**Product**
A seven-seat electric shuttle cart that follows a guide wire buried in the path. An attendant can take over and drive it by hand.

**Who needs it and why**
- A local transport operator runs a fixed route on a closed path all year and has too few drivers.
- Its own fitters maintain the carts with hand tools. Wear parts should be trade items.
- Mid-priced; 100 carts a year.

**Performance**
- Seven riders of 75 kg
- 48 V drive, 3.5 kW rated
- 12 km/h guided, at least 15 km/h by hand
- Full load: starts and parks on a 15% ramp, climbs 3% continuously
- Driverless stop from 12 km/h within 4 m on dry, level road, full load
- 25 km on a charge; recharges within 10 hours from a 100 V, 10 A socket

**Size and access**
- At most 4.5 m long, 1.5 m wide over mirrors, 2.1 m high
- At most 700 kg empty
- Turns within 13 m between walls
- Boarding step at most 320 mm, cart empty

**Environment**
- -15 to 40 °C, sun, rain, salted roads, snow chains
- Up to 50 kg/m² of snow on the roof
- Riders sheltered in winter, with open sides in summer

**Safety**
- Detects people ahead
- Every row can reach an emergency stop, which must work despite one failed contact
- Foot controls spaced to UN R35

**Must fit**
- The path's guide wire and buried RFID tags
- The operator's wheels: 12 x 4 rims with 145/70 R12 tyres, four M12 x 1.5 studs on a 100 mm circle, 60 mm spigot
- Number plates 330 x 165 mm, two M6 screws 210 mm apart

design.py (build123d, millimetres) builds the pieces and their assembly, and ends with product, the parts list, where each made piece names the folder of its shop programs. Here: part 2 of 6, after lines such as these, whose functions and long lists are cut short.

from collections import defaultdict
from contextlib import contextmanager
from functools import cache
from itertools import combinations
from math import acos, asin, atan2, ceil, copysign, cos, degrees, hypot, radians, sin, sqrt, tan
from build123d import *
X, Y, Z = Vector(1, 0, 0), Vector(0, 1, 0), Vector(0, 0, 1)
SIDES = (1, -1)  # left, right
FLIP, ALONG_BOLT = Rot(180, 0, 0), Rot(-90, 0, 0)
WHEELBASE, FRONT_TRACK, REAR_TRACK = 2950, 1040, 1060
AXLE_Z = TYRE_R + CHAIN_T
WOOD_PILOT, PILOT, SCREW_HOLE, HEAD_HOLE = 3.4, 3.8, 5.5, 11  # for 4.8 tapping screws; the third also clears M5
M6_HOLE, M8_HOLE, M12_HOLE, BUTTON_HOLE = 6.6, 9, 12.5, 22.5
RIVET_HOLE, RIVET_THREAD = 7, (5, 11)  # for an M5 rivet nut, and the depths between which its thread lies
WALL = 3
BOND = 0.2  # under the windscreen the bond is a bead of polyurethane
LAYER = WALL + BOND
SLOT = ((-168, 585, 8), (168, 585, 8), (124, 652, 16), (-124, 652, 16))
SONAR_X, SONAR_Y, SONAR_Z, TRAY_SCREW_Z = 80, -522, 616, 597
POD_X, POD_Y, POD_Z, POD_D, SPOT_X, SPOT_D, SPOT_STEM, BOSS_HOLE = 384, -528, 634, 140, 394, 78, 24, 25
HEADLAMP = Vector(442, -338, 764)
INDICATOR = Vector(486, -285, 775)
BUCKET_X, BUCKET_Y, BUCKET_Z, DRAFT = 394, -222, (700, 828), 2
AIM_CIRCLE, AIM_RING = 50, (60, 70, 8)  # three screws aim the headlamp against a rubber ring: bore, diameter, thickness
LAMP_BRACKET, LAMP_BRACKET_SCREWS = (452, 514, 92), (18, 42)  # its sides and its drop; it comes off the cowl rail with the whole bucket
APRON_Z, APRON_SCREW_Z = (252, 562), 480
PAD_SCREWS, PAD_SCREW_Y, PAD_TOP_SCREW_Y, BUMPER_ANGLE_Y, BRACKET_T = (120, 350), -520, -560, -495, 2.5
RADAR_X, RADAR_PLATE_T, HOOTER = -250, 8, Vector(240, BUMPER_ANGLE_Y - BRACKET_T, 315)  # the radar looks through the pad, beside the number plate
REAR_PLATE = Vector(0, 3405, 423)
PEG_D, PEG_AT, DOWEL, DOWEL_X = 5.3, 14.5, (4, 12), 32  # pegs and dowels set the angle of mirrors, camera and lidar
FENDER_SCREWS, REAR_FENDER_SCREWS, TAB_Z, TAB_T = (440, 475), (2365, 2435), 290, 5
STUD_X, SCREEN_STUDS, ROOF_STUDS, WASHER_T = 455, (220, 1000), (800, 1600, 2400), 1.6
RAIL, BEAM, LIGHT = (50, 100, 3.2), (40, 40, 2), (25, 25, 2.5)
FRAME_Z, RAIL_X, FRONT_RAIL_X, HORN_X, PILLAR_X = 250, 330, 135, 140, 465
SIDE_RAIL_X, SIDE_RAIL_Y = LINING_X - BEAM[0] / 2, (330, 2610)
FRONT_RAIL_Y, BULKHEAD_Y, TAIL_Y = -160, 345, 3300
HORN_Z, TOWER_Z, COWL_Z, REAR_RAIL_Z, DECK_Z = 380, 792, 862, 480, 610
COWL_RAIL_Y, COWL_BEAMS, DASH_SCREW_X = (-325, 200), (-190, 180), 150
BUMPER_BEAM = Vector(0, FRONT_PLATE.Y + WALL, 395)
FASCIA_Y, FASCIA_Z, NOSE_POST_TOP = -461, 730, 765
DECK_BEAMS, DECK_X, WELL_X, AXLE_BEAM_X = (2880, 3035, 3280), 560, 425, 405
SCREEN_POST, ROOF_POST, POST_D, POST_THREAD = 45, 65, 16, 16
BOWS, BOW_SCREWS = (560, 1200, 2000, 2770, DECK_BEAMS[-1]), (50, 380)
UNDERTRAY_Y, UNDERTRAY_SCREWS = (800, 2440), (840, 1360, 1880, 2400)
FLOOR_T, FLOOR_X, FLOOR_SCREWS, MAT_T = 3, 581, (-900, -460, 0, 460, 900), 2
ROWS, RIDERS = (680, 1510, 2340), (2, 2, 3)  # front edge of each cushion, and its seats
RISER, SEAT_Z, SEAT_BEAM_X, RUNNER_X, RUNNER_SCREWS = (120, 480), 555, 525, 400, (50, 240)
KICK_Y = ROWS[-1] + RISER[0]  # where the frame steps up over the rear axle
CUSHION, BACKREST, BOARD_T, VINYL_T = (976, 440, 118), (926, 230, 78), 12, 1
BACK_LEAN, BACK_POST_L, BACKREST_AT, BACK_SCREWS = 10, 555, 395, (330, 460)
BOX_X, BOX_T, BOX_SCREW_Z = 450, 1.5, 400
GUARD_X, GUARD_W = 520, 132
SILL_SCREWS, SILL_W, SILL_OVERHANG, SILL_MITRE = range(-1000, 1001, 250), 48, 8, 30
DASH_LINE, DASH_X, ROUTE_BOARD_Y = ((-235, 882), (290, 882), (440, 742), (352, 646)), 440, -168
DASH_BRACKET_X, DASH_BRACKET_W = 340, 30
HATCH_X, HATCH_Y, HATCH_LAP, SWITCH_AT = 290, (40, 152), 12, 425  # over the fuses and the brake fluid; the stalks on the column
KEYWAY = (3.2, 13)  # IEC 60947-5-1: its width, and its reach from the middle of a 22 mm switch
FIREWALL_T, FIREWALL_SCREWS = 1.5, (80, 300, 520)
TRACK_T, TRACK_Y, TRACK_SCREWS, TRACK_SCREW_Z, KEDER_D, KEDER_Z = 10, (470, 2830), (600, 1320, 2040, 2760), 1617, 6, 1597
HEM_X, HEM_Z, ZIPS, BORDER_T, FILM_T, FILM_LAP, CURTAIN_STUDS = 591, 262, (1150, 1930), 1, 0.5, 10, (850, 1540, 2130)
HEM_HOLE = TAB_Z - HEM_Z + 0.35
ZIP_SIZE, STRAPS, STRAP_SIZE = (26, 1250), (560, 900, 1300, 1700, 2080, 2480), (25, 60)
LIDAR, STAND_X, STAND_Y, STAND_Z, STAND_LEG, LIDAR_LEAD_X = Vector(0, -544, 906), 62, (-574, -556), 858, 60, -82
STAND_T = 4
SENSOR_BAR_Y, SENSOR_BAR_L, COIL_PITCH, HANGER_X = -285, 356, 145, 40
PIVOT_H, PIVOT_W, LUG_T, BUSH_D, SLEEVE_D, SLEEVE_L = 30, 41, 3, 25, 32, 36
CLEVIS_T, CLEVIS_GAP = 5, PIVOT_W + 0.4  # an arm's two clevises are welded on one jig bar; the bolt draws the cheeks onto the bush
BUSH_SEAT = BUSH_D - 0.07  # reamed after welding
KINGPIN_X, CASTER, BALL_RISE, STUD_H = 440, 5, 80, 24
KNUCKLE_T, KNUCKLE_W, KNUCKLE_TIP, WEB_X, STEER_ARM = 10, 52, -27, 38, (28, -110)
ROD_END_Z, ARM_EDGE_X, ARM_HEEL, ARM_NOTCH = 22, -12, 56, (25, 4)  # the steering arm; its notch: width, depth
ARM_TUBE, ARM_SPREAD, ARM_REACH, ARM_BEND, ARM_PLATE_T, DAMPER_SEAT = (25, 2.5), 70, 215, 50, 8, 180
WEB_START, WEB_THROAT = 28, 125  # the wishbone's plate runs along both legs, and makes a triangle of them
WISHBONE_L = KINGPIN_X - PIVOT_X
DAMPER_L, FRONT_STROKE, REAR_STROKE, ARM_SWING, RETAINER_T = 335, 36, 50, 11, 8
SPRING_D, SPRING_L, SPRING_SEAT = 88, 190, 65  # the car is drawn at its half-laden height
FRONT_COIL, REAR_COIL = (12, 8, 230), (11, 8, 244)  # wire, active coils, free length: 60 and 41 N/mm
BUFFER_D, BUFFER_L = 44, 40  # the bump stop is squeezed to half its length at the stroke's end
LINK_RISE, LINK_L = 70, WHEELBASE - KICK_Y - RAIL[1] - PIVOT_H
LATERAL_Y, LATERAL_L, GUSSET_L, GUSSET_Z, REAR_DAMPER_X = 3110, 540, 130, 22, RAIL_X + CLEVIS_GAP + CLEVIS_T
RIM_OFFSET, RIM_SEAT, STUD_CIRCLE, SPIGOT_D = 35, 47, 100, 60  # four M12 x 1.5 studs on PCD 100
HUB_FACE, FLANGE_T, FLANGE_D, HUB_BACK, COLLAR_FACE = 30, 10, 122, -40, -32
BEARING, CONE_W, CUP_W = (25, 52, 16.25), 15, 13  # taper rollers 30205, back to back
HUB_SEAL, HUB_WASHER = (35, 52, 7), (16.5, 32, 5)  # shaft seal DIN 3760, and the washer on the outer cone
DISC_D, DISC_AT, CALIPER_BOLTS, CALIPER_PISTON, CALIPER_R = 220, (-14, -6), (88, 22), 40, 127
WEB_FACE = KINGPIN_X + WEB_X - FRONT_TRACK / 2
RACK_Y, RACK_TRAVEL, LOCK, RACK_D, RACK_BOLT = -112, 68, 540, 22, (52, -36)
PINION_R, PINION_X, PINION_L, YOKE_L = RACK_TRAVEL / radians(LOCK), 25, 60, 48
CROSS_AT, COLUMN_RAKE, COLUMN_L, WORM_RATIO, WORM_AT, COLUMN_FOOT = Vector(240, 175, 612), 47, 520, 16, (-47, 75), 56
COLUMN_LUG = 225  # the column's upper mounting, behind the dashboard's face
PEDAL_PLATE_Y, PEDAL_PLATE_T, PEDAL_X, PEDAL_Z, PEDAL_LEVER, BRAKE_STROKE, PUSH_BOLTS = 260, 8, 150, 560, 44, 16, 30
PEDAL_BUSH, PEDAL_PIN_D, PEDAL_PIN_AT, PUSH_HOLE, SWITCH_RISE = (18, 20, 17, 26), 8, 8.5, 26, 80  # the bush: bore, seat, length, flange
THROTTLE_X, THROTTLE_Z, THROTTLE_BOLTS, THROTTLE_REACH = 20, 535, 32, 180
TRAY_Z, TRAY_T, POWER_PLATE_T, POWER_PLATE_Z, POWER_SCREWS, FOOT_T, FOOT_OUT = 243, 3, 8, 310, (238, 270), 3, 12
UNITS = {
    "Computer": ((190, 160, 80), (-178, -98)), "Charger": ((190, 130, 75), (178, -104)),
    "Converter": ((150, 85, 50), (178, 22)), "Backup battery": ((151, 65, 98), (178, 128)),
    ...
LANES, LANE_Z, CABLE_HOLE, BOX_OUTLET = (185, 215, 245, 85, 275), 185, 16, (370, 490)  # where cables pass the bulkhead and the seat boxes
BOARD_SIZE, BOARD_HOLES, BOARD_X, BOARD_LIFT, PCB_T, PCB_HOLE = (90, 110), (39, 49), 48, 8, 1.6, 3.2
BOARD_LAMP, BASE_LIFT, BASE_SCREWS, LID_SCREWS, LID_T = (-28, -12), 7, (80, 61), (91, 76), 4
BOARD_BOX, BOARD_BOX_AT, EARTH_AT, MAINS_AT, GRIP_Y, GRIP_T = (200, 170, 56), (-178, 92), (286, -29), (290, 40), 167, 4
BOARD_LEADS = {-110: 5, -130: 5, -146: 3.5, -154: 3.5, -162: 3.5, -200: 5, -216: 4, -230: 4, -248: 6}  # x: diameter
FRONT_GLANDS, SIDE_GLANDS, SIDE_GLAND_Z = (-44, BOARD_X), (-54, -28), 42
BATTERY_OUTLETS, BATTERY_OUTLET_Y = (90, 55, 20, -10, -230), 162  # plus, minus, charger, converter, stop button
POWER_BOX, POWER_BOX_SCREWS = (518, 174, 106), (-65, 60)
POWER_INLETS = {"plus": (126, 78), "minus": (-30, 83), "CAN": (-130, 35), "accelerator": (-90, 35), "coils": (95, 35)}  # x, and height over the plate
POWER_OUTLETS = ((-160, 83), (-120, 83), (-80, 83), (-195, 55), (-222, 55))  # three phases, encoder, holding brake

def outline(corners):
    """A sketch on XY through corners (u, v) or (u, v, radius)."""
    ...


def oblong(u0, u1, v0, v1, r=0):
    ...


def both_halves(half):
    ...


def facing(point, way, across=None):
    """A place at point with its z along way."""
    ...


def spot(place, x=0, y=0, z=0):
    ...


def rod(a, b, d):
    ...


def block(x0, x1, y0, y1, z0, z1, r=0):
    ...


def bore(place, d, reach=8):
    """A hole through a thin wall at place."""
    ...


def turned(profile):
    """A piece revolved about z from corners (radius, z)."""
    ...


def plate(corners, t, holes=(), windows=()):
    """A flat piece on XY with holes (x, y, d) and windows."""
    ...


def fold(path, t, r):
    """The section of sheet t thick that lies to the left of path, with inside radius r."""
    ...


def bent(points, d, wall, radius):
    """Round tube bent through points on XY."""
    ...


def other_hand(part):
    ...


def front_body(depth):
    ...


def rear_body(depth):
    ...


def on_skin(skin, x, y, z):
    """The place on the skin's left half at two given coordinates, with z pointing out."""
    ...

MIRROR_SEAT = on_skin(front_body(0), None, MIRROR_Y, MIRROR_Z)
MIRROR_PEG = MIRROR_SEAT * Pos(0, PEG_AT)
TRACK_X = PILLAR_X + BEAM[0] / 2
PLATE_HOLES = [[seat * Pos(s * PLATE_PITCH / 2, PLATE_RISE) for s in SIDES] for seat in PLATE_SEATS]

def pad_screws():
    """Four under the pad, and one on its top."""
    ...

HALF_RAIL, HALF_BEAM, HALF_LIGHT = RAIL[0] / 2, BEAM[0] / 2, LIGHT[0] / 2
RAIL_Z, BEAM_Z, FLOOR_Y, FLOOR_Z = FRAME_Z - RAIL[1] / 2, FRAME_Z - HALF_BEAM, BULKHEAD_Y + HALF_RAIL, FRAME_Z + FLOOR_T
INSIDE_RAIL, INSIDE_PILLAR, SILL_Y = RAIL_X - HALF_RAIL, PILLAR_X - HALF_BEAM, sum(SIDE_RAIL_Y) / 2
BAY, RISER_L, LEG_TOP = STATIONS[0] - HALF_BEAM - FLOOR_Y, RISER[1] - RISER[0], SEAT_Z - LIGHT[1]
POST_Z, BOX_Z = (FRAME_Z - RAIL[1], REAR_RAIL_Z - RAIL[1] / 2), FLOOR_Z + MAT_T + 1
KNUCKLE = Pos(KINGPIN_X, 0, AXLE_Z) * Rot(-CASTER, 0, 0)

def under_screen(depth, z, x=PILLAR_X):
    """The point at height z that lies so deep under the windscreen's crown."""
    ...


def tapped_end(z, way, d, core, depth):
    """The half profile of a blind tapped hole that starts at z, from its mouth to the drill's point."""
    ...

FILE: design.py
def post(length):
    return turned([(0, 0), (POST_D / 2, 0), (POST_D / 2, length), *tapped_end(length, -1, 6, 5, POST_THREAD)])


def make_screen_post():
    return post(SCREEN_POST)


def make_roof_post():
    return post(ROOF_POST - WASHER_T)


TAIL_POST = REAR_PLATE.Y - WALL - TAIL_Y


def make_tail_post():
    return post(TAIL_POST)


def make_body_tab():
    return plate([(-15, 0), (15, 0), (15, TAB_Z - FRAME_Z + 14, 8), (-15, TAB_Z - FRAME_Z + 14, 8)], TAB_T, [(0, TAB_Z - FRAME_Z, 5)])


def make_clevis():
    half, tip = CLEVIS_GAP / 2 + CLEVIS_T, PIVOT_H + 18
    with BuildPart() as clevis:
        extrude(Plane.YZ * fold([(-half, tip), (-half, 0), (half, 0), (half, tip)], CLEVIS_T, CLEVIS_T), amount=18, both=True)
        fillet(clevis.edges().filter_by(Axis.Y).group_by(Axis.Z)[-1], 14)
        add(bore(facing(Z * PIVOT_H, Y), M12_HOLE, half), mode=Mode.SUBTRACT)
    return clevis.part


RADAR = facing(BUMPER_BEAM + Vector(RADAR_X, 26, -55 - RADAR_PLATE_T), -Z)


def make_bumper_beam():
    with BuildPart() as beam:
        extrude(Plane.YZ * fold([(45, 55), (0, 55), (0, -55), (45, -55)], LUG_T, LUG_T), amount=270, both=True)
        for place in [*PLATE_HOLES[0], RADAR * Pos(feet("Radar")[0], 0, -RADAR_PLATE_T)]:
            add(bore(Pos(-BUMPER_BEAM) * place, M6_HOLE), mode=Mode.SUBTRACT)
    return beam.part


def make_radar_plate():
    half = feet("Radar")[0] + 11
    return plate(oblong(-half, half, -14, 14, 6), RADAR_PLATE_T, [(x, 0, 6) for x in feet("Radar")])


def pad_lining(seat, y):
    """The point (y, z) of the pad's inside, on the flat round one of its screws."""
    inside, normal = spot(seat, z=-WALL), Plane(seat).z_dir
    return y, inside.Z - (y - inside.Y) * normal.Y / normal.Z


def make_bumper_angle():
    """Hangs under both horns, and carries the pad's lower wall across its width."""
    *seats, _ = pad_screws()
    line = [pad_lining(seats[0], PAD_SCREW_Y - 15), pad_lining(seats[0], BUMPER_ANGLE_Y), (BUMPER_ANGLE_Y, HORN_Z - HALF_BEAM)]
    with BuildPart() as angle:
        extrude(Pos(-BUMPER_BEAM) * (Plane.YZ * fold(line, BRACKET_T, 3)), amount=PAD_SCREWS[-1] + 15, both=True)
        add([bore(Pos(-BUMPER_BEAM) * at, M6_HOLE) for at in seats] + [bore(facing(HOOTER - BUMPER_BEAM, Y), M12_HOLE)], mode=Mode.SUBTRACT)
    return angle.part


def make_bumper_tab():
    seat, y = pad_screws()[-1], PAD_TOP_SCREW_Y - 20
    with BuildPart() as tab:
        extrude(Pos(-BUMPER_BEAM) * (Plane.YZ * fold([pad_lining(seat, PAD_TOP_SCREW_Y + 15), pad_lining(seat, y), (y, BUMPER_BEAM.Z + 55)], BRACKET_T, 3)), amount=30, both=True)
        add(bore(Pos(-BUMPER_BEAM) * seat, M6_HOLE), mode=Mode.SUBTRACT)
    return tab.part


def make_rack_plate():
    half, x, y = FRONT_RAIL_X - HALF_RAIL + 15, *RACK_BOLT
    edge = both_halves([(HANGER_X + 18, SENSOR_BAR_Y - RACK_Y - 18, 8), (HANGER_X + 18, -70, 20), (half, -48, 4), (half, 22, 4), (PINION_X + 14, 22, 4), (PINION_X + 14, 0, 4)])
    return plate(edge, ARM_PLATE_T, [(s * x, y, 8) for s in SIDES], [oblong(-25, 25, -140, -70, 12)])


def make_pedal_plate():
    holes = [(PEDAL_X + x, PEDAL_Z + s * PEDAL_LEVER, d) for s in SIDES for x, d in ((0, PUSH_HOLE), (PUSH_BOLTS, 8), (-PUSH_BOLTS, 8))]
    holes += [(THROTTLE_X + s * THROTTLE_BOLTS, THROTTLE_Z, 6) for s in SIDES] + [(PEDAL_X, PEDAL_Z + SWITCH_RISE, 12)]
    top, right = PEDAL_Z + SWITCH_RISE + 16, THROTTLE_X - THROTTLE_BOLTS - 14
    edge = [(114, FRAME_Z), (156, FRAME_Z), (195, 420, 20), (195, 620, 8), (PEDAL_X + 12, top, 8), (PEDAL_X - 12, top, 8), (right, 562, 10), (right, 500, 20), (114, 350, 20)]
    return plate([(c[0] - PEDAL_X, c[1] - PEDAL_Z, *c[2:]) for c in edge], PEDAL_PLATE_T, [(x - PEDAL_X, z - PEDAL_Z, d) for x, z, d in holes])


COLUMN = facing(CROSS_AT, (0, cos(radians(COLUMN_RAKE)), sin(radians(COLUMN_RAKE))))
COLUMN_BOLTS = [*(spot(COLUMN, COLUMN_FOOT, 22 * s, WORM_AT[1]) for s in SIDES), spot(COLUMN, COLUMN_FOOT, 0, COLUMN_LUG)]
COLUMN_HANGER = Vector(CROSS_AT.X + COLUMN_FOOT, COWL_BEAMS[1], COWL_Z - HALF_BEAM)


def make_column_hanger():
    holes = [(p.Y - COLUMN_HANGER.Y, p.Z - COLUMN_HANGER.Z, M8_HOLE) for p in COLUMN_BOLTS]
    return plate([(-20, 0), (20, 0), (20, 34), (60, 34, 8), (178, -64, 20), (88, -205, 15), (40, -215, 15), (-5, -160, 20)], ARM_PLATE_T, holes)


def make_button_plate():
    return plate(oblong(-45, 45, -32, 32, 8), LUG_T, [(-15, 0, BUTTON_HOLE)])


def make_mirror_bracket():
    seat, slope = spot(MIRROR_SEAT, z=-WALL), Plane(MIRROR_SEAT).y_dir
    knee = slope * ((COWL_Z + 6 - seat.Z) / slope.Z)
    with BuildPart() as bracket:
        extrude(Plane.XZ * fold([(-20 * slope.X, -20 * slope.Z), (knee.X, knee.Z), (TRACK_X - seat.X, knee.Z)], LUG_T, LUG_T), amount=20, both=True)
        add([bore(Pos(-seat) * MIRROR_SEAT, M12_HOLE), bore(Pos(-seat) * MIRROR_PEG, SCREW_HOLE)], mode=Mode.SUBTRACT)
    return bracket.part


def feet(unit):
    """Where the two screws of a cased unit stand along it."""
    length = UNITS[unit][0][0] if unit in UNITS else BOARD_BOX[0]
    return [s * (length / 2 + FOOT_OUT) for s in SIDES]


def unit_holes(*units, d=M6_HOLE):
    return [(UNITS[unit][1][0] + x, UNITS[unit][1][1], d) for unit in units for x in feet(unit)]


FRONT_UNITS, REAR_UNITS = ("Computer", "Charger", "Converter", "Backup battery", "Servo driver"), ("Inverter", "Contactor", "Precharge")
BATTERY_UNITS, TOWER_UNITS = ("Main fuse", "Battery"), ("Fuse box", "Router", "Reservoir")
TRAY = oblong(-INSIDE_RAIL, INSIDE_RAIL, -RISER_L / 2, RISER_L / 2, 10)


TRAY_HOLES = ([*unit_holes(*FRONT_UNITS), *((BOARD_BOX_AT[0] + x, BOARD_BOX_AT[1], M6_HOLE) for x in feet("boards"))], unit_holes(*BATTERY_UNITS))


def make_cord_grip():
    """A rubber block that shuts the slot in the board box. It grips the leads, which go through before their plugs are fitted."""
    return plate(oblong(-268, -90, -16, 10, 4), GRIP_T, [(x, 0, d - 0.3) for x, d in BOARD_LEADS.items()])


def make_equipment_tray():
    notch = [(-87, RISER_L / 2), (-87, GRIP_Y - 19, 6), (-271, GRIP_Y - 19, 6), (-271, RISER_L / 2)]
    return plate([*TRAY[:3], *notch, TRAY[3]], TRAY_T, [*TRAY_HOLES[0], (*MAINS_AT, CABLE_HOLE)], [oblong(-45, 65, -15, 165, 20)])


COVER_SCREWS = [(s * (POWER_BOX[0] / 2 + 14), v) for s in SIDES for v in POWER_BOX_SCREWS]


def make_power_plate():
    ears = [POWER_PLATE_Z - z for z in POWER_SCREWS]
    edge = both_halves([(285, -88, 8), (285, ears[1] - 14, 8), (RAIL_X + 18, ears[1] - 14, 8), (RAIL_X + 18, ears[0] + 14, 8)])
    return plate(edge, POWER_PLATE_T, unit_holes(*REAR_UNITS, d=6) + [(s * RAIL_X, v, SCREW_HOLE) for s in SIDES for v in ears] + [(x, v, 6) for x, v in COVER_SCREWS])


def make_power_tray():
    """Back, roof and floor of the box round the 48 V switchgear."""
    length, w, h = POWER_BOX
    with BuildPart() as tray:
        extrude(Plane.YZ * fold([(w / 2, h), (w / 2, 0), (-w / 2, 0), (-w / 2, h)], BOX_T, 2), amount=length / 2 - 0.5, both=True)
        add([bore(facing((x, s * w / 2, z), Y), CABLE_HOLE) for s, holes in ((1, POWER_INLETS.values()), (-1, POWER_OUTLETS)) for x, z in holes], mode=Mode.SUBTRACT)
        add([bore(Pos(x, y), d) for x, y, d in unit_holes(*REAR_UNITS)], mode=Mode.SUBTRACT)
    return tray.part


def make_power_cover():
    x, w, h = POWER_BOX[0] / 2, POWER_BOX[1] / 2 + BOX_T, POWER_BOX[2] + BOX_T + 1
    with BuildPart() as cover:
        extrude(Plane.XZ * fold([(-x - 23, 0), (-x, 0), (-x, h), (x, h), (x, 0), (x + 23, 0)], BOX_T, 2), amount=w, both=True)
        add([bore(Pos(*at), M6_HOLE) for at in COVER_SCREWS], mode=Mode.SUBTRACT)
    return cover.part


def make_battery_tray():
    return plate(TRAY, TRAY_T, TRAY_HOLES[1] + [(x, BATTERY_OUTLET_Y, CABLE_HOLE) for x in BATTERY_OUTLETS], [oblong(x - 100, x + 100, -95, 95, 25) for x in (-120, 120)])


# ======== Floors, linings and seats
def make_floor():
    """One half of the floor; it is notched round the seat risers."""
    notch = RAIL_X + HALF_LIGHT + 5
    edge = [(0.5, FLOOR_Y + 1), (FLOOR_X, FLOOR_Y + 1, 3), (FLOOR_X, SIDE_RAIL_Y[1], 3), (BOX_X + 4, SIDE_RAIL_Y[1], 3), (BOX_X + 4, KICK_Y - 5, 3), (0.5, KICK_Y - 5)]
    for row in ROWS[1::-1]:
        edge += [(0.5, row + RISER[1] + 5), (notch, row + RISER[1] + 5, 3), (notch, row + RISER[0] - 5, 3), (0.5, row + RISER[0] - 5)]
    return plate([(c[0], c[1] - SILL_Y, *c[2:]) for c in edge], FLOOR_T, [(SIDE_RAIL_X, y, SCREW_HOLE) for y in FLOOR_SCREWS])


def make_mat():
    return plate(oblong(-560, 560, -BAY / 2 - 12, BAY / 2 + 12, 15), MAT_T)


def make_firewall():
    wing = [(585, 8, 3), (585, 345, 20), (578, 470, 50), (530, 600, 10), (INSIDE_PILLAR, 600, 5), (INSIDE_PILLAR, 350, 10)]
    edge = [*wing, (215, 350, 5), (215, 165, 10), (THROTTLE_X - 52, 165, 10), (THROTTLE_X - 52, 350, 5), *((-x, v, r) for x, v, r in reversed(wing))]
    return plate(edge, FIREWALL_T, [(s * PILLAR_X, v, SCREW_HOLE) for s in SIDES for v in FIREWALL_SCREWS])


def make_deck():
    length = DECK_BEAMS[-1] - DECK_BEAMS[0]
    edge = both_halves([(585, HALF_BEAM, 5), (585, length - 35, 5), (480, length - 35, 5), (480, length + 70, 10)])
    return plate(edge, BOX_T)


def make_wheel_guard():
    """Shuts the rear wheel off from the last row's hands and feet, and closes the side rail's end."""
    foot, beam = SIDE_RAIL_Y[1] + BOX_T, DECK_BEAMS[0] - HALF_BEAM
    line = [(foot, BEAM_Z - HALF_BEAM), (foot, 380), (2700, 520), (2787, SEAT_Z - 1), (beam - 25, DECK_Z + 10), (beam, DECK_Z + 10)]
    with BuildPart() as guard:
        extrude(Plane.YZ * fold([(y - beam, z - DECK_Z) for y, z in line], BOX_T, 2), amount=GUARD_W / 2, both=True)
    return guard.part


def make_undertray():
    """Carries the cables between the main rails, and keeps spray off the trays; its ends are open to the air."""
    half, screws = RAIL_X + HALF_RAIL, [(s * RAIL_X, y, SCREW_HOLE) for s in SIDES for y in UNDERTRAY_SCREWS]
    return plate(oblong(-half, half, *UNDERTRAY_Y, 10), BOX_T, screws + [(0, y, 12) for y in UNDERTRAY_SCREWS])


def make_seat_box():
    x, back = BOX_X + BOX_T, RISER_L / 2 - 1
    with BuildPart() as box:
        extrude(fold([(-x, back), (-x, -BOX_T), (x, -BOX_T), (x, back)], BOX_T, 30), amount=LEG_TOP - BOX_Z - 4)
        add([bore(facing((s * RAIL_X, 0, BOX_SCREW_Z - BOX_Z), Y), SCREW_HOLE) for s in SIDES], mode=Mode.SUBTRACT)
        add(bore(facing((-BOX_OUTLET[0], 0, BOX_OUTLET[1] - BOX_Z), Y), CABLE_HOLE), mode=Mode.SUBTRACT)
    return box.part


SILL_SECTION = [(0, -62), (30, -62), (SILL_W, -40), (SILL_W, 14), (40, 25), *((x + dx, 25 + dz) for x in (34, 23, 12) for dx, dz in ((2, 0), (1, 2), (-2, 2), (-3, 0))), (0, 25)]
SILL_HOLLOW = [(2.5, -59.5), (28.8, -59.5), (SILL_W - 2.5, -39), (SILL_W - 2.5, 13.2), (38.7, 22.5), (2.5, 22.5)]


def make_sill():
    half = SILL_Y - SIDE_RAIL_Y[0] + SILL_OVERHANG
    with BuildPart() as sill:
        extrude(outline(SILL_SECTION) - outline(SILL_HOLLOW), amount=half, both=True)
        for s in SIDES:
            split(bisect_by=Plane(Z * s * half, z_dir=(tan(radians(SILL_MITRE)), 0, s)), keep=Keep.BOTTOM)
        for x, d in ((0, SCREW_HOLE), (SILL_W, HEAD_HOLE)):
            add([bore(facing((x, 0, z), X), d) for z in SILL_SCREWS], mode=Mode.SUBTRACT)
    return sill.part


def make_sill_cap():
    return plate([(x / cos(radians(SILL_MITRE)), z) for x, z in [*SILL_SECTION[:5], SILL_SECTION[-1]]], WALL)


DASH_ORIGIN = Vector(0, *DASH_LINE[1])
DASH_FACE = facing((DASH_ORIGIN + Vector(0, *DASH_LINE[2])) / 2, X.cross(Vector(0, *DASH_LINE[2]) - DASH_ORIGIN)) * Pos(0, 0, WALL)
DASH_FITTINGS = {"Stop button": (0, BUTTON_HOLE), "Key switch": (100, BUTTON_HOLE), "Selector": (160, BUTTON_HOLE), "Charge inlet": (380, BUTTON_HOLE), "Display": (-200, M12_HOLE)}
DASH_SCREWS = [Pos(s * DASH_SCREW_X, y, COWL_Z + HALF_BEAM + WALL) for y in COWL_BEAMS for s in SIDES]
DASH_FACE_SCREWS = [DASH_FACE * Pos(s * DASH_BRACKET_X, 0) for s in SIDES]
HATCH_SCREWS = [Pos(s * (HATCH_X + HATCH_LAP), sum(HATCH_Y) / 2, DASH_ORIGIN.Z + 2 * WALL) for s in SIDES]


def make_dashboard():
    with BuildPart() as dash:
        extrude(Pos(-DASH_ORIGIN) * (Plane.YZ * fold(DASH_LINE, WALL, 30)), amount=DASH_X, both=True)
        for x, d in [*DASH_FITTINGS.values(), (CROSS_AT.X, 58)]:
            add(bore(Pos(-DASH_ORIGIN) * DASH_FACE * Pos(x, 0), d), mode=Mode.SUBTRACT)
        add([Pos(-DASH_ORIGIN) * DASH_FACE * Pos(DASH_FITTINGS[name][0], 0) * switch_key() for name in ("Key switch", "Selector")], mode=Mode.SUBTRACT)
        add([bore(Pos(-DASH_ORIGIN) * at, d) for screws, d in ((DASH_SCREWS, SCREW_HOLE), (DASH_FACE_SCREWS, M6_HOLE), (HATCH_SCREWS, RIVET_HOLE)) for at in screws], mode=Mode.SUBTRACT)
        add(Pos(0, -DASH_ORIGIN.Y) * block(-HATCH_X, HATCH_X, *HATCH_Y, 0, WALL, 10), mode=Mode.SUBTRACT)
    return dash.part


def make_dash_bracket():
    """Laps under the cowl beam, and carries the dashboard's face."""
    seat, slope, top = spot(DASH_FACE, z=-WALL), Plane(DASH_FACE).y_dir, COWL_Z - HALF_BEAM
    tip, knee = seat + slope * (DASH_BRACKET_W / 2), seat + slope * ((top - seat.Z) / slope.Z)
    line = [(tip.Y, tip.Z), (knee.Y, knee.Z), (COWL_BEAMS[1] - HALF_BEAM, top)]
    with BuildPart() as bracket:
        extrude(Pos(-DASH_ORIGIN) * (Plane.YZ * fold(line, TAB_T, TAB_T)), amount=DASH_BRACKET_W / 2, both=True)
        add(bore(Pos(-DASH_ORIGIN) * DASH_FACE, 5, 2 * TAB_T), mode=Mode.SUBTRACT)
    return bracket.part


def switch_key(play=0):
    w, reach = KEYWAY
    return block(play - w / 2, w / 2 - play, 0, reach - play, play - WALL, 0)


def make_service_hatch():
    x, y = HATCH_X + 2 * HATCH_LAP, (HATCH_Y[1] - HATCH_Y[0]) / 2 + HATCH_LAP
    return plate(oblong(-x, x, -y, y, 12), WALL, [(at.position.X, 0, SCREW_HOLE) for at in HATCH_SCREWS])


def make_route_board():
    with BuildPart() as board:
        extrude(Plane.YZ * fold([(30, 240), (0, 0), (70, 0)], WALL, 24), amount=155, both=True)
    return board.part


def squab(size, grow=0, start=BOARD_T):
    """The rounded form of a cushion or backrest, from that height over its board's back."""
    w, length, h = size
    with BuildPart() as form:
        with BuildSketch():
            RectangleRounded(w + 2 * grow, length + 2 * grow, 55 + grow)
        extrude(amount=h + grow, taper=3)
        fillet(form.edges().group_by(Axis.Z)[-1], 36 + grow)
        if start:
            split(bisect_by=Plane.XY.offset(start))
    return form.part


def squab_board(size, holes):
    inset = BOARD_T * tan(radians(3))
    w, length = size[0] / 2 - inset, size[1] / 2 - inset
    return plate(oblong(-w, w, -length, length, 55 - inset), BOARD_T, [(s * RUNNER_X, y, WOOD_PILOT) for s in SIDES for y in holes])


def squab_cover(size):
    with BuildPart() as cover:
        add(squab(size, VINYL_T, 0))
        add(squab(size, 0, 0), mode=Mode.SUBTRACT)
    return cover.part


def make_cushion_board():
    return squab_board(CUSHION, [RISER[0] + LIGHT[0] + y - CUSHION[1] / 2 for y in RUNNER_SCREWS])


def make_cushion_foam():
    return squab(CUSHION)


def make_cushion_cover():
    return squab_cover(CUSHION)


def make_backrest_board():
    return squab_board(BACKREST, [v - BACKREST_AT for v in BACK_SCREWS])


def make_backrest_foam():
    return squab(BACKREST)


def make_backrest_cover():
    return squab_cover(BACKREST)


# ======== Side windows and curtains
def side_view(*points):
    return [(p.Y, p.Z - COWL_Z, r) for p, r in points]


QUARTER_LIGHT = side_view((under_screen(108, 928), 14), (Vector(0, 178, 942), 14), (under_screen(108, 1490), 10))


def make_quarter_frame():
    edge = side_view((under_screen(56, 868), 3), (Vector(0, 205, 868), 3), (under_screen(92, 1560), 5), (under_screen(56, 1580), 5))
    return plate(edge, WALL, windows=[QUARTER_LIGHT])


def pane(corners, lap, t):
    """A clear sheet that laps an opening all round."""
    with BuildPart() as sheet:
        with BuildSketch():
            add(outline(corners))
            offset(amount=lap)
        extrude(amount=t)
    return sheet.part


def make_quarter_light():
    return pane(QUARTER_LIGHT, 12, WALL)


REAR_LIGHT = on_skin(rear_body(LAYER), None, 3000, 1270)


def make_rear_light():
    return plate([(130, -292, 5), (255, -292, 5), (255, 290, 5), (-195, 290, 5), (-75, -20, 200)], WALL)


KEDER_X = TRACK_X + TRACK_T / 2
CURTAIN = facing((HEM_X, 0, HEM_Z), (KEDER_Z - HEM_Z, 0, HEM_X - KEDER_X)) * Pos(0, 0, -BORDER_T / 2)
DROP = hypot(KEDER_Z - HEM_Z, HEM_X - KEDER_X) - KEDER_D / 2
# Each bay of a side curtain: the edge of its cloth border, and its window
CURTAINS = (
    ([(552, 0), (ZIPS[0], 0), (ZIPS[0], DROP), (TRACK_Y[0], DROP), (425, 1280), (222, 655), (292, 600), (552, 70)],
     [(575, 55, 15), (ZIPS[0] - 16, 55, 15), (ZIPS[0] - 16, 1265, 250), (452, 1265, 25), (256, 665, 15), (314, 618, 15), (575, 100, 15)]),
    (oblong(*ZIPS, 0, DROP), [(ZIPS[0] + 16, 55, 15), (1640, 55, 15), (1560, 540, 60), (ZIPS[1] - 16, 400, 30), (ZIPS[1] - 16, 1278, 160), (ZIPS[0] + 16, 1278, 15)]),
    ([(ZIPS[1], 0), (2328, 0), (2328, 130), (2430, 290), (2590, 330), (2630, 600), (2700, 860), (2700, DROP), (ZIPS[1], DROP)],
     [(ZIPS[1] + 16, 55, 15), (2290, 55, 15), (2290, 145, 30), (2400, 320, 30), (2550, 360, 30), (2655, 865, 100), (2655, 1278, 160), (ZIPS[1] + 16, 1278, 15)]))
BACK_WINDOW = [(-440, -620, 20), (440, -620, 20), (425, -70, 170), (-425, -70, 170)]


def border(bay):
    edge, window = CURTAINS[bay]
    return plate(edge, BORDER_T, [(CURTAIN_STUDS[bay], HEM_HOLE, SCREW_HOLE)], [window])


def make_front_border():
    return border(0)


def make_middle_border():
    return border(1)


def make_rear_border():
    return border(2)


def make_back_border():
    return plate(both_halves([(505, -670), (478, -28), (438, -28), (438, 12)]), BORDER_T, [(s * BOW_SCREWS[1], 0, SCREW_HOLE) for s in SIDES], [BACK_WINDOW])


def make_front_curtain():
    return pane(CURTAINS[0][1], FILM_LAP, FILM_T)


def make_middle_curtain():
    return pane(CURTAINS[1][1], FILM_LAP, FILM_T)


def make_rear_curtain():
    return pane(CURTAINS[2][1], FILM_LAP, FILM_T)


def make_back_curtain():
    return pane(BACK_WINDOW, FILM_LAP, FILM_T)


def make_zip():  # its teeth are drawn as one ridge
    w, length = ZIP_SIZE
    with BuildPart() as fastener:
        add([block(-w / 2, w / 2, 0, length, 0, 0.8), block(-3.5, 3.5, 0, length, 0, 2.5), block(-7, 7, 30, 52, 0, 6, 4), block(-5, 5, 5, 40, 4, 6, 3)])
    return fastener.part


def make_curtain_strap():
    """It holds the rolled curtain, and is folded up short while that is down."""
    w, length = STRAP_SIZE
    with BuildPart() as strap:
        add([block(-w / 2, w / 2, -length, 0, 0, 1.2), Pos(0, -length, 1.2) * plate(oblong(-w / 2 - 3, w / 2 + 3, 0, 28, 4), 5, windows=[oblong(-w / 2, w / 2, y, y + 9) for y in (3, 16)])])
    return strap.part


GROOVE_D, GROOVE_LIP = KEDER_D + 1.2, 1.5
LIP_ANGLE = asin(2 * GROOVE_LIP / GROOVE_D)
GROOVE_RISE = GROOVE_D / 2 * cos(LIP_ANGLE) - sqrt(KEDER_D**2 / 4 - GROOVE_LIP**2)  # the cord hangs on the lips
GROOVE = [(GROOVE_D / 2 * sin(a), GROOVE_RISE - GROOVE_D / 2 * cos(a)) for a in (-LIP_ANGLE, *map(radians, range(320, 39, -10)), LIP_ANGLE)]
TRACK_SECTION = [(TRACK_T / 2, -6), (TRACK_T / 2, 30), (-TRACK_T / 2, 30), (-TRACK_T / 2, -6), (-GROOVE_LIP, -6), *GROOVE, (GROOVE_LIP, -6)]


def make_curtain_track():  # keder track
    middle = sum(TRACK_Y) / 2
    with BuildPart() as track:
        extrude(outline(TRACK_SECTION), amount=TRACK_Y[1] - middle, both=True)
        add([bore(facing((0, TRACK_SCREW_Z - KEDER_Z, y - middle), X), SCREW_HOLE) for y in TRACK_SCREWS], mode=Mode.SUBTRACT)
    return track.part


def make_keder():
    return turned(oblong(0, KEDER_D / 2, 0, TRACK_Y[1] - TRACK_Y[0]))


# ======== Lamp housings and sensor mounts
POD = Vector(POD_X, POD_Y, POD_Z)
SPOT_SEAT = facing((SPOT_X, POD_Y + 10, POD_Z), -Y)
LAMP_SEATS = {"Headlamp": facing(HEADLAMP, -Y), "Indicator": facing(INDICATOR, X.rotate(Axis.Z, -DRAFT))}
AIM_SCREWS = PolarLocations(AIM_CIRCLE / 2, 3, 90).locations


def cone(place, d, length, draft):
    """A pin that narrows along the place's z."""
    return place * Solid.make_cone(d / 2, d / 2 - length * tan(radians(draft)), length)


def pod_back():
    """All that lies behind the left pod's wall: its hollow, round the lamp's boss, and the car's skin."""
    r, boss_at = POD_D / 2, Pos(-POD) * SPOT_SEAT * FLIP * Pos(0, 0, WALL)
    with BuildPart() as back:
        revolve(outline([(0, 10 + WALL), (r - 18.5, 10 + WALL, 4), (r - 11.4, WALL, 1.2), (r - 9.5, WALL, 1.2), (r, 50, 200), (r + WALL, 110), (0, 110)]), Axis.Y)
        add(Pos(-POD) * front_body(-BOND))
        add(cone(boss_at, 18.2, SPOT_STEM - WALL, 0.6), mode=Mode.SUBTRACT)
        add(cone(boss_at, 9.4, SPOT_STEM, -0.6))
    return back.part


def pod_shot():
    r = POD_D / 2
    with BuildPart() as pod:
        revolve(outline([(0, 10), (r - 20, 10, 1), (r - 13, 0, 3), (r - 7, 0, 4), (r + WALL, 50, 200), (r + 2 * WALL, 109), (0, 109)]), Axis.Y)
        add(pod_back(), mode=Mode.SUBTRACT)
    return pod.part


@cache
def make_left_pod():
    with BuildPart() as pod:
        add(pod_shot())
        add(bore(Pos(-POD) * SPOT_SEAT, 12, 40), mode=Mode.SUBTRACT)
    return pod.part


def make_right_pod():
    return other_hand(make_left_pod())


def bucket_room(depth):
    """The left lamp bucket as a solid, that depth under its outside. It opens forward."""
    slope, (low, high) = tan(radians(DRAFT)), (z - HEADLAMP.Z for z in BUCKET_Z)
    lamp, inner, front, seat, back = INDICATOR - HEADLAMP, BUCKET_X - HEADLAMP.X + depth, -200, WALL - depth, BUCKET_Y - HEADLAMP.Y - depth
    side = [lamp.X - seat / cos(radians(DRAFT)) + slope * (y - lamp.Y) for y in (back, seat)]
    plan = [(inner + slope * front, front), (200, front), (200, back), (side[0], back, 5 - depth), (side[1], seat, 2 + depth), (inner + slope * seat, seat, 5 - depth)]
    with BuildPart() as room:
        extrude(outline(plan), amount=100, both=True)
        extrude(Plane.YZ * outline([(y, z + s * (depth + slope * y)) for z, s in ((low, 1), (high, -1)) for y in (front, -front)[::s]]), amount=250, both=True, mode=Mode.INTERSECT)
    return room.part


def bucket_back():
    """The bucket's wall, with all of the car behind it."""
    return Pos(-HEADLAMP) * front_body(2 * LAYER) - bucket_room(WALL)


def bucket_shot():
    return bucket_back() & bucket_room(0)


@cache
def make_left_bucket():
    with BuildPart() as bucket:
        add(bucket_shot())
        add([bore(Pos(-HEADLAMP) * seat, M12_HOLE) for seat in LAMP_SEATS.values()], mode=Mode.SUBTRACT)
        add([bore(Pos(-HEADLAMP) * LAMP_SEATS["Headlamp"] * at, M6_HOLE) for at in AIM_SCREWS], mode=Mode.SUBTRACT)
    return bucket.part


def make_right_bucket():
    return other_hand(make_left_bucket())


def make_aiming_ring():
    hole, d, t = AIM_RING
    return turned(oblong(hole / 2, d / 2, 0, t))


def make_lamp_bracket():
    """It has the holes for either side of the car."""
    inner, outer, drop = LAMP_BRACKET
    with BuildPart() as bracket:
        extrude(Plane.YZ * fold([(LAMP_BRACKET_SCREWS[-1] + 10, 0), (0, 0), (0, -drop)], WALL, 4), amount=(outer - inner) / 2, both=True)
        add([bore(Pos(s * (PILLAR_X - (inner + outer) / 2), y), SCREW_HOLE) for s in SIDES for y in LAMP_BRACKET_SCREWS], mode=Mode.SUBTRACT)
    return bracket.part


SONAR_TRAY = facing((0, SONAR_Y, SONAR_Z), -Y)
TRAY_POSTS = [Pos(s * HORN_X, TRAY_SCREW_Z - SONAR_Z) * FLIP for s in SIDES]


def tray_room(depth):
    """The sonar tray as a solid, that depth under its outside."""
    with BuildPart() as room:
        for z in (depth - WALL, 60):
            with BuildSketch(Plane.XY.offset(z)):
                add(outline((x, height - SONAR_Z, r) for x, height, r in SLOT))
                offset(amount=WALL + 0.5 - depth + z * tan(radians(DRAFT)))
        loft(ruled=True)
    return room.part


def tray_back():
    """The tray's wall and posts, with all of the car behind them."""
    with BuildPart() as back:
        add(SONAR_TRAY.inverse() * front_body(3 * LAYER))
        add([tray_room(WALL), *(cone(at, M6_HOLE, FASCIA_Y - SONAR_Y, 0.55) for at in TRAY_POSTS)], mode=Mode.SUBTRACT)
    return back.part


def tray_shot():
    with BuildPart() as tray:
        add([tray_room(0), *(cone(at, 13, FASCIA_Y - SONAR_Y, 1) for at in TRAY_POSTS)])
        add(tray_back(), mode=Mode.INTERSECT)
    return tray.part


def make_sonar_tray():
    with BuildPart() as tray:
        add(tray_shot())
        add([bore(Pos(s * SONAR_X, 0), M12_HOLE) for s in SIDES], mode=Mode.SUBTRACT)
    return tray.part


def make_fascia():
    with BuildPart() as fascia:
        extrude(fold([(-388, 55), (-175, -WALL), (175, -WALL), (388, 55)], WALL, 4), amount=42, both=True)
        for x, d in ((0, M12_HOLE), *((s * HANGER_X, M6_HOLE) for s in SIDES), *((s * HORN_X, SCREW_HOLE) for s in SIDES), (LIDAR_LEAD_X, CABLE_HOLE)):
            add(bore(facing(X * x, Y), d), mode=Mode.SUBTRACT)
    return fascia.part

def make_apron():
    """The black wall behind the bumper pad."""
    low, high = (z - APRON_SCREW_Z for z in APRON_Z)
    with BuildPart() as apron:
        extrude(Pos(0, 0, low) * fold([(-548, 70), (-490, -BOX_T), (490, -BOX_T), (548, 70)], BOX_T, 2), amount=high - low)
        extrude(Plane.XZ * outline(oblong(-280, 280, low - 20, -22, 10)), amount=10, both=True, mode=Mode.SUBTRACT)
        add([bore(facing(X * s * HORN_X, Y), SCREW_HOLE) for s in SIDES], mode=Mode.SUBTRACT)
    return apron.part


def make_stand_foot():
    front, rear = (y - FASCIA_Y + WALL for y in STAND_Y)
    top = STAND_Z - STAND_LEG - FASCIA_Z
    with BuildPart() as foot:
        extrude(fold([(STAND_X, front), (STAND_X, 0), (-STAND_X, 0), (-STAND_X, front)], STAND_T, 4), amount=top, both=True)
        extrude(Plane.YZ * outline([(5, -17), (5, 17), (rear, 17, 6), (rear, top), (front, top), (front, -17, 10)]), amount=STAND_X + 1, both=True, mode=Mode.INTERSECT)
        add([bore(facing(X * x, Y), d) for x, d in ((0, M12_HOLE), (PEG_AT, SCREW_HOLE), (HANGER_X, M6_HOLE), (-HANGER_X, M6_HOLE))], mode=Mode.SUBTRACT)
    return foot.part


DOWELS, DOWEL_DEPTH = [Pos(s * DOWEL_X, 0) for s in SIDES], DOWEL[1] - STAND_T


def make_lidar_stand():
    front = STAND_Y[0] - LIDAR.Y
    with BuildPart() as stand:
        extrude(Plane.XZ.offset(-front) * fold([(STAND_X, -STAND_LEG), (STAND_X, 0), (-STAND_X, 0), (-STAND_X, -STAND_LEG)], STAND_T, 4), amount=STAND_Y[1] - STAND_Y[0], dir=Y)
        extrude(outline(both_halves([(44, front), (44, 30, 20)])), amount=-STAND_T)
        Hole(M6_HOLE / 2)
        with Locations(*DOWELS):
            Hole(DOWEL[0] / 2 + 0.05)
    return stand.part


LIDAR_BASE = [(M6_HOLE / 2, 0), (49, 0), (50, 1), (50, 36), (59, 36), (60, 37), (60, LIDAR.Z - STAND_Z - 1), (59, LIDAR.Z - STAND_Z), (M6_HOLE / 2, LIDAR.Z - STAND_Z)]


def make_lidar_base():
    r = DOWEL[0] / 2
    with BuildPart() as base:
        add(turned(LIDAR_BASE))
        seat = turned([(0, 0), (r, 0), (r, DOWEL_DEPTH + 1), (0, DOWEL_DEPTH + 1 + 0.6 * r)])
        add([at * end * seat for at in DOWELS for end in (Pos(), Pos(0, 0, LIDAR.Z - STAND_Z) * FLIP)], mode=Mode.SUBTRACT)
    return base.part


def make_sensor_bar():
    with BuildPart() as bar:
        extrude(Plane.YZ * fold([(-26, 20), (-26, -BOX_T), (26, -BOX_T), (26, 20)], BOX_T, 2), amount=SENSOR_BAR_L / 2, both=True)
        add([bore(Pos(k * COIL_PITCH, 0), M12_HOLE) for k in (-1, 0, 1)] + [bore(Pos(s * HANGER_X, 0), M6_HOLE) for s in SIDES], mode=Mode.SUBTRACT)
    return bar.part


# ======== Boards
def four(x, y):
    return [(s * x, t * y) for s in SIDES for t in SIDES]


BOARD_SCREWS, PLUG_Z = four(*BOARD_HOLES), BASE_LIFT + BOARD_LIFT + PCB_T + 3
GLANDS = [facing((x, -BOARD_BOX[1] / 2, PLUG_Z), -Y) for x in FRONT_GLANDS] + [facing((BOARD_BOX[0] / 2, y, SIDE_GLAND_Z), X) for y in SIDE_GLANDS]


def bare_board():
    w, h = BOARD_SIZE
    return plate(oblong(-w / 2, w / 2, -h / 2, h / 2), PCB_T, [(x, y, PCB_HOLE) for x, y in BOARD_SCREWS])


def make_guide_board():
    return bare_board()


def make_safety_board():
    return bare_board()


def make_board_base():
    holes = [(x, y, PCB_HOLE) for x, y in four(*BASE_SCREWS)] + [(s * BOARD_X + x, y, 4.2) for s in SIDES for x, y in BOARD_SCREWS]
    return plate(oblong(-95, 95, -67, 67, 3), BOX_T, holes)


def make_board_box():
    (x, y), h, half = (size / 2 for size in BOARD_BOX[:2]), BOARD_BOX[2], feet("boards")[0] + 9
    slot = GRIP_Y - BOARD_BOX_AT[1]
    with BuildPart() as box:
        add([plate(oblong(-half, half, -20, 20, 5), FOOT_T, [(at, 0, M6_HOLE) for at in feet("boards")]), block(-x, x, -y, y, 0, h, 6)])
        add([block(WALL - x, x - WALL, WALL - y, y - WALL, FOOT_T, h, 3), block(-78, 76, slot - 6, slot + 5, 0, FOOT_T, 4)], mode=Mode.SUBTRACT)
        add([rod((*at, 0), (*at, h), 14) for at in four(*LID_SCREWS)] + [rod((*at, 0), (*at, BASE_LIFT), 8) for at in four(*BASE_SCREWS)])
        add([bore(Pos(*at, h), 5, 15) for at in four(*LID_SCREWS)] + [bore(Pos(*at, BASE_LIFT), 3, 6) for at in four(*BASE_SCREWS)], mode=Mode.SUBTRACT)
        add([bore(at, M12_HOLE, 4) for at in GLANDS], mode=Mode.SUBTRACT)
    return box.part


def make_box_lid():  # without the gasket in its groove
    x, y = (size / 2 for size in BOARD_BOX[:2])
    return plate(oblong(-x, x, -y, y, 6), LID_T, [(*at, SCREW_HOLE) for at in four(*LID_SCREWS)])


def make_cable_gland():
    with BuildPart() as gland:
        add([stepped((-10, 12), (4, 14), (17, 0)), spline(0, 4, 15), spline(7, 14, 15)])
        Hole(2.6)
    return gland.part


# ======== Suspension
COPE = 8  # a tube is sawn this far from the axis of the sleeve that it is notched to
WISHBONE_PATH = [(COPE, ARM_SPREAD), (ARM_REACH, ARM_SPREAD), (ARM_REACH, -ARM_SPREAD), (COPE, -ARM_SPREAD)]
SOCKET_H, FLANGE_Z = ARM_TUBE[0] / 2, BALL_RISE - STUD_H


def make_wishbone():
    with BuildPart() as arm:
        add(bent(WISHBONE_PATH, *ARM_TUBE, ARM_BEND))
        add(bore(facing((0, 0, 0), Y, -X), SLEEVE_D, 2 * ARM_SPREAD), mode=Mode.SUBTRACT)
    return arm.part


def make_wishbone_plate():
    edge = [(WEB_START, 20 - ARM_SPREAD, 5), (WEB_START, -76, 5), (195, -76, 30), (WISHBONE_L + 22, -14, 20)]
    return plate([(WEB_THROAT, 0, 20), *edge, *((x, -y, r) for x, y, r in reversed(edge))], ARM_PLATE_T, [(WISHBONE_L, 0, M12_HOLE)])


def link(length):
    d, wall = ARM_TUBE
    with BuildPart() as bar:
        add(turned(oblong(d / 2 - wall, d / 2, COPE, length - COPE)))
        add([bore(facing(Z * z, Y), SLEEVE_D, d) for z in (0, length)], mode=Mode.SUBTRACT)
    return bar.part


def make_trailing_link():
    return link(LINK_L)


def make_lateral_rod():
    return link(LATERAL_L)


def make_sleeve():
    r, half = BUSH_SEAT / 2, SLEEVE_L / 2
    return turned([(r, -half), (SLEEVE_D / 2, -half), (SLEEVE_D / 2, half), (r + 1, half), (r, half - 1)])


def make_bush_shell():
    with BuildPart() as shell:
        add(turned([(9, 0), (11, -SLEEVE_L / 2), (BUSH_D / 2, -SLEEVE_L / 2), (BUSH_D / 2, SLEEVE_L / 2), (11, SLEEVE_L / 2)]))
        Sphere(10.55, mode=Mode.SUBTRACT)
    return shell.part


def make_bush_core():
    with BuildPart() as core:
        Cylinder(8.3, PIVOT_W)
        Sphere(10.5)
        Hole(6.05)
    return core.part


def socket(shank):
    """The housing of a 22 mm ball, open toward +z."""
    with BuildPart() as housing:
        add(turned([(0, -SOCKET_H), (16, -SOCKET_H), (16, 5, 3), (0, 5)]))
        add(shank)
        Sphere(11.04, mode=Mode.SUBTRACT)
    return housing.part


def make_ball_socket():
    return socket([rod(Z * -SOCKET_H, Z * -36, 12)])


def make_ball_stud():
    with BuildPart() as stud:
        add(turned([(0, 0), (6, 0), (6, STUD_H - 5), (9, STUD_H - 3), (9, STUD_H), (6, STUD_H), (6, 49), (5, 50), (0, 50)]))
        Sphere(11)
    return stud.part


ROD_END_L, TOE_ROOM = 34, 9  # each end of a tie rod has a jam nut, and 3 of free thread to set the toe
OUTER_BALL = spot(KNUCKLE, *STEER_ARM, ROD_END_Z)
INNER_BALL = Vector(OUTER_BALL.X - WISHBONE_L, RACK_Y, OUTER_BALL.Z)
TIE_ROD_L, TIE_ROD_D, TIE_ROD_THREAD = (OUTER_BALL - INNER_BALL).length - STUD_H - ROD_END_L - 2 * TOE_ROOM, 18, 30


def make_rod_end_socket():
    return socket([rod(X * -12, X * -ROD_END_L, 17), rod(X * -ROD_END_L, X * -60, 12)])


def make_rod_end_stud():
    return make_ball_stud()


def make_tie_rod():
    ends = [tapped_end(z, way, 12, 10.3, TIE_ROD_THREAD) for z, way in ((0, 1), (TIE_ROD_L, -1))]
    with BuildPart() as bar:
        add(turned([*ends[0][::-1], (TIE_ROD_D / 2, 0), (TIE_ROD_D / 2, TIE_ROD_L), *ends[1]]))
        add(bore(facing(Z * TIE_ROD_L / 2, X), M6_HOLE, TIE_ROD_D), mode=Mode.SUBTRACT)  # for a tommy bar
    return bar.part


def make_knuckle():  # of S355MC, which bends on a radius of its own thickness
    reach, rise = CALIPER_BOLTS
    with BuildPart() as knuckle:
        extrude(Plane.XZ * fold([(KNUCKLE_TIP, -FLANGE_Z), (WEB_X, -FLANGE_Z), (WEB_X, FLANGE_Z), (KNUCKLE_TIP, FLANGE_Z)], KNUCKLE_T, 10), amount=KNUCKLE_W / 2, both=True)
        extrude(Plane.YZ.offset(WEB_X) * outline([(0, -33), (reach + 14, -33, 8), (reach + 14, 33, 8), (0, 33)]), amount=-KNUCKLE_T)
        add(bore(Pos(), M12_HOLE, BALL_RISE), mode=Mode.SUBTRACT)
        for y, z, d in ((0, 0, 24), (reach, rise, M8_HOLE), (reach, -rise, M8_HOLE)):
            add(bore(facing((WEB_X, y, z), X), d, 10), mode=Mode.SUBTRACT)
    return knuckle.part


def make_steering_arm():
    """Welded along the inside of the knuckle's web and across the stub axle's end; its shoulder stops on the web's front edge."""
    (x, y), (w, depth), web, front = STEER_ARM, ARM_NOTCH, WEB_X - KNUCKLE_T, -KNUCKLE_W / 2
    notch = [(web, -w / 2), (web - depth, -w / 2, 1.5), (web - depth, w / 2, 1.5), (web, w / 2)]
    edge = [(web, ARM_HEEL), (web - KNUCKLE_T, ARM_HEEL, 5), (ARM_EDGE_X, 0, 40), (ARM_EDGE_X, 2 * front, 40), (x - 14, y - 18, 14), (x + 20, y - 18, 14), (WEB_X, front), (web, front)]
    return plate(notch + edge, KNUCKLE_T, [(x, y, M12_HOLE)])


JOURNAL_R = BEARING[0] / 2 - 0.007  # 25 g6
STUB = [(7, 57.5), (8, 56.5), (8, HUB_FACE + 2), (6.5, HUB_FACE + 2), (6.5, HUB_FACE - 2), (JOURNAL_R - 1, HUB_FACE - 2), (JOURNAL_R, HUB_FACE - 3), (JOURNAL_R, COLLAR_FACE),
        (HUB_SEAL[0] / 2 - 1, COLLAR_FACE), (HUB_SEAL[0] / 2, COLLAR_FACE - 1.5), (HUB_SEAL[0] / 2, WEB_FACE), (11.9, WEB_FACE), (11.9, WEB_FACE - KNUCKLE_T - 3), (10.9, WEB_FACE - KNUCKLE_T - 4)]


def make_stub_axle():
    return turned([(0, STUB[0][1]), *STUB, (0, STUB[-1][1])])


SEAT_R, HUB_NOSE = BEARING[1] / 2 - 0.012, 44  # 52 N7, for a 30205 whose cup turns
HUB_OUTSIDE = [(SPIGOT_D / 2 - 1, HUB_NOSE), (SPIGOT_D / 2, HUB_NOSE - 1), (SPIGOT_D / 2, HUB_FACE), (FLANGE_D / 2 - 1, HUB_FACE), (FLANGE_D / 2, HUB_FACE - 1),
               (FLANGE_D / 2, HUB_FACE - FLANGE_T), (33, HUB_FACE - FLANGE_T), (33, HUB_BACK + 1), (32, HUB_BACK)]
HUB_INSIDE = [(SEAT_R + 1, HUB_BACK), (SEAT_R, HUB_BACK + 1), (SEAT_R, COLLAR_FACE + BEARING[2]), (23, COLLAR_FACE + BEARING[2]),
              (23, HUB_FACE - BEARING[2]), (SEAT_R, HUB_FACE - BEARING[2]), (SEAT_R, HUB_NOSE - 1), (SEAT_R + 1, HUB_NOSE)]
STUDS = PolarLocations(STUD_CIRCLE / 2, 4, 45).locations
FRONT_HUBS = [facing((s * FRONT_TRACK / 2, 0, AXLE_Z), X * s, Plane(KNUCKLE).y_dir) for s in SIDES]


def make_hub_washer():
    hole, d, t = HUB_WASHER
    return turned(oblong(hole / 2, d / 2, 0, t))


def make_hub():
    with BuildPart() as hub:
        add(turned(HUB_OUTSIDE + HUB_INSIDE))
        with Locations(*STUDS):
            Hole(M12_HOLE / 2)
    return hub.part


SPACER = (JOURNAL_R + 0.25, 16, HUB_FACE - COLLAR_FACE - 2 * CONE_W)  # faced to suit its hub, for 0.05 of end float


def make_bearing_spacer():
    return turned(oblong(*SPACER[:2], 0, SPACER[2]))


def race(z):
    """The radius of a cup's raceway, z from the cone's back."""
    return 24 - z * tan(radians(14))


def make_inner_ring():  # the cone with its rollers
    return turned([(BEARING[0] / 2, 0, 0.6), (18, 0), (18, 2), (race(2) - 0.05, 2), (race(CONE_W) - 0.05, CONE_W), (BEARING[0] / 2, CONE_W, 0.6)])


def make_outer_ring():
    front, back = BEARING[2] - CUP_W, BEARING[2]
    return turned([(race(front), front), (BEARING[1] / 2, front, 0.6), (BEARING[1] / 2, back, 0.6), (race(back), back)])


def make_hub_seal():
    shaft, d, w = HUB_SEAL
    return turned([(shaft / 2 + 1, 0), (d / 2, 0), (d / 2, w), (d / 2 - 2, w), (d / 2 - 2, 2), (shaft / 2 + 3, 2), (shaft / 2 + 2, w - 1), (shaft / 2 - 0.2, w - 2.5)])


def make_grease_cap():
    r, foot, top = BEARING[1] / 2, HUB_NOSE - 7, STUB[0][1] + 0.5
    return turned([(r - 0.8, foot), (r, foot), (r, top + 0.8, 4), (0, top + 0.8), (0, top), (r - 0.8, top, 3.2)])


def with_eye(profile, z):
    with BuildPart() as part:
        add(turned(profile))
        add(bore(facing(Z * z, Y), SLEEVE_D + 2, SLEEVE_L / 2))
        add(bore(facing(Z * z, Y), BUSH_SEAT, SLEEVE_L), mode=Mode.SUBTRACT)
    return part.part


PISTON, ROD_D, RETAINER_AT, SPIGOT_H = (100, 115), 14, SPRING_SEAT + SPRING_L, 5


def damper_tube(stroke, wire):
    low, high, seat, gland = PISTON[0] - stroke, PISTON[1] + stroke, SPRING_D / 2, ROD_D / 2 + 0.05
    top = RETAINER_AT - SPIGOT_H - BUFFER_L / 2 - stroke
    perch = [(20, SPRING_SEAT - 12), (seat, SPRING_SEAT - 4), (seat, SPRING_SEAT), (seat - wire - 0.5, SPRING_SEAT), (seat - wire - 0.5, SPRING_SEAT + 8), (20, SPRING_SEAT + 8)]
    return with_eye([(0, 10), (10, 10), (10, 30), (20, 42), *perch, (20, top), (gland, top), (gland, high), (17, high), (17, low), (0, low)], 0)


def make_front_damper():
    return damper_tube(FRONT_STROKE, FRONT_COIL[0])


def make_rear_damper():
    return damper_tube(REAR_STROKE, REAR_COIL[0])


def make_front_damper_rod():
    return stepped((PISTON[0], 33.9), (PISTON[1], ROD_D), (RETAINER_AT - SPIGOT_H, 12), (RETAINER_AT + RETAINER_T + 14, 0))
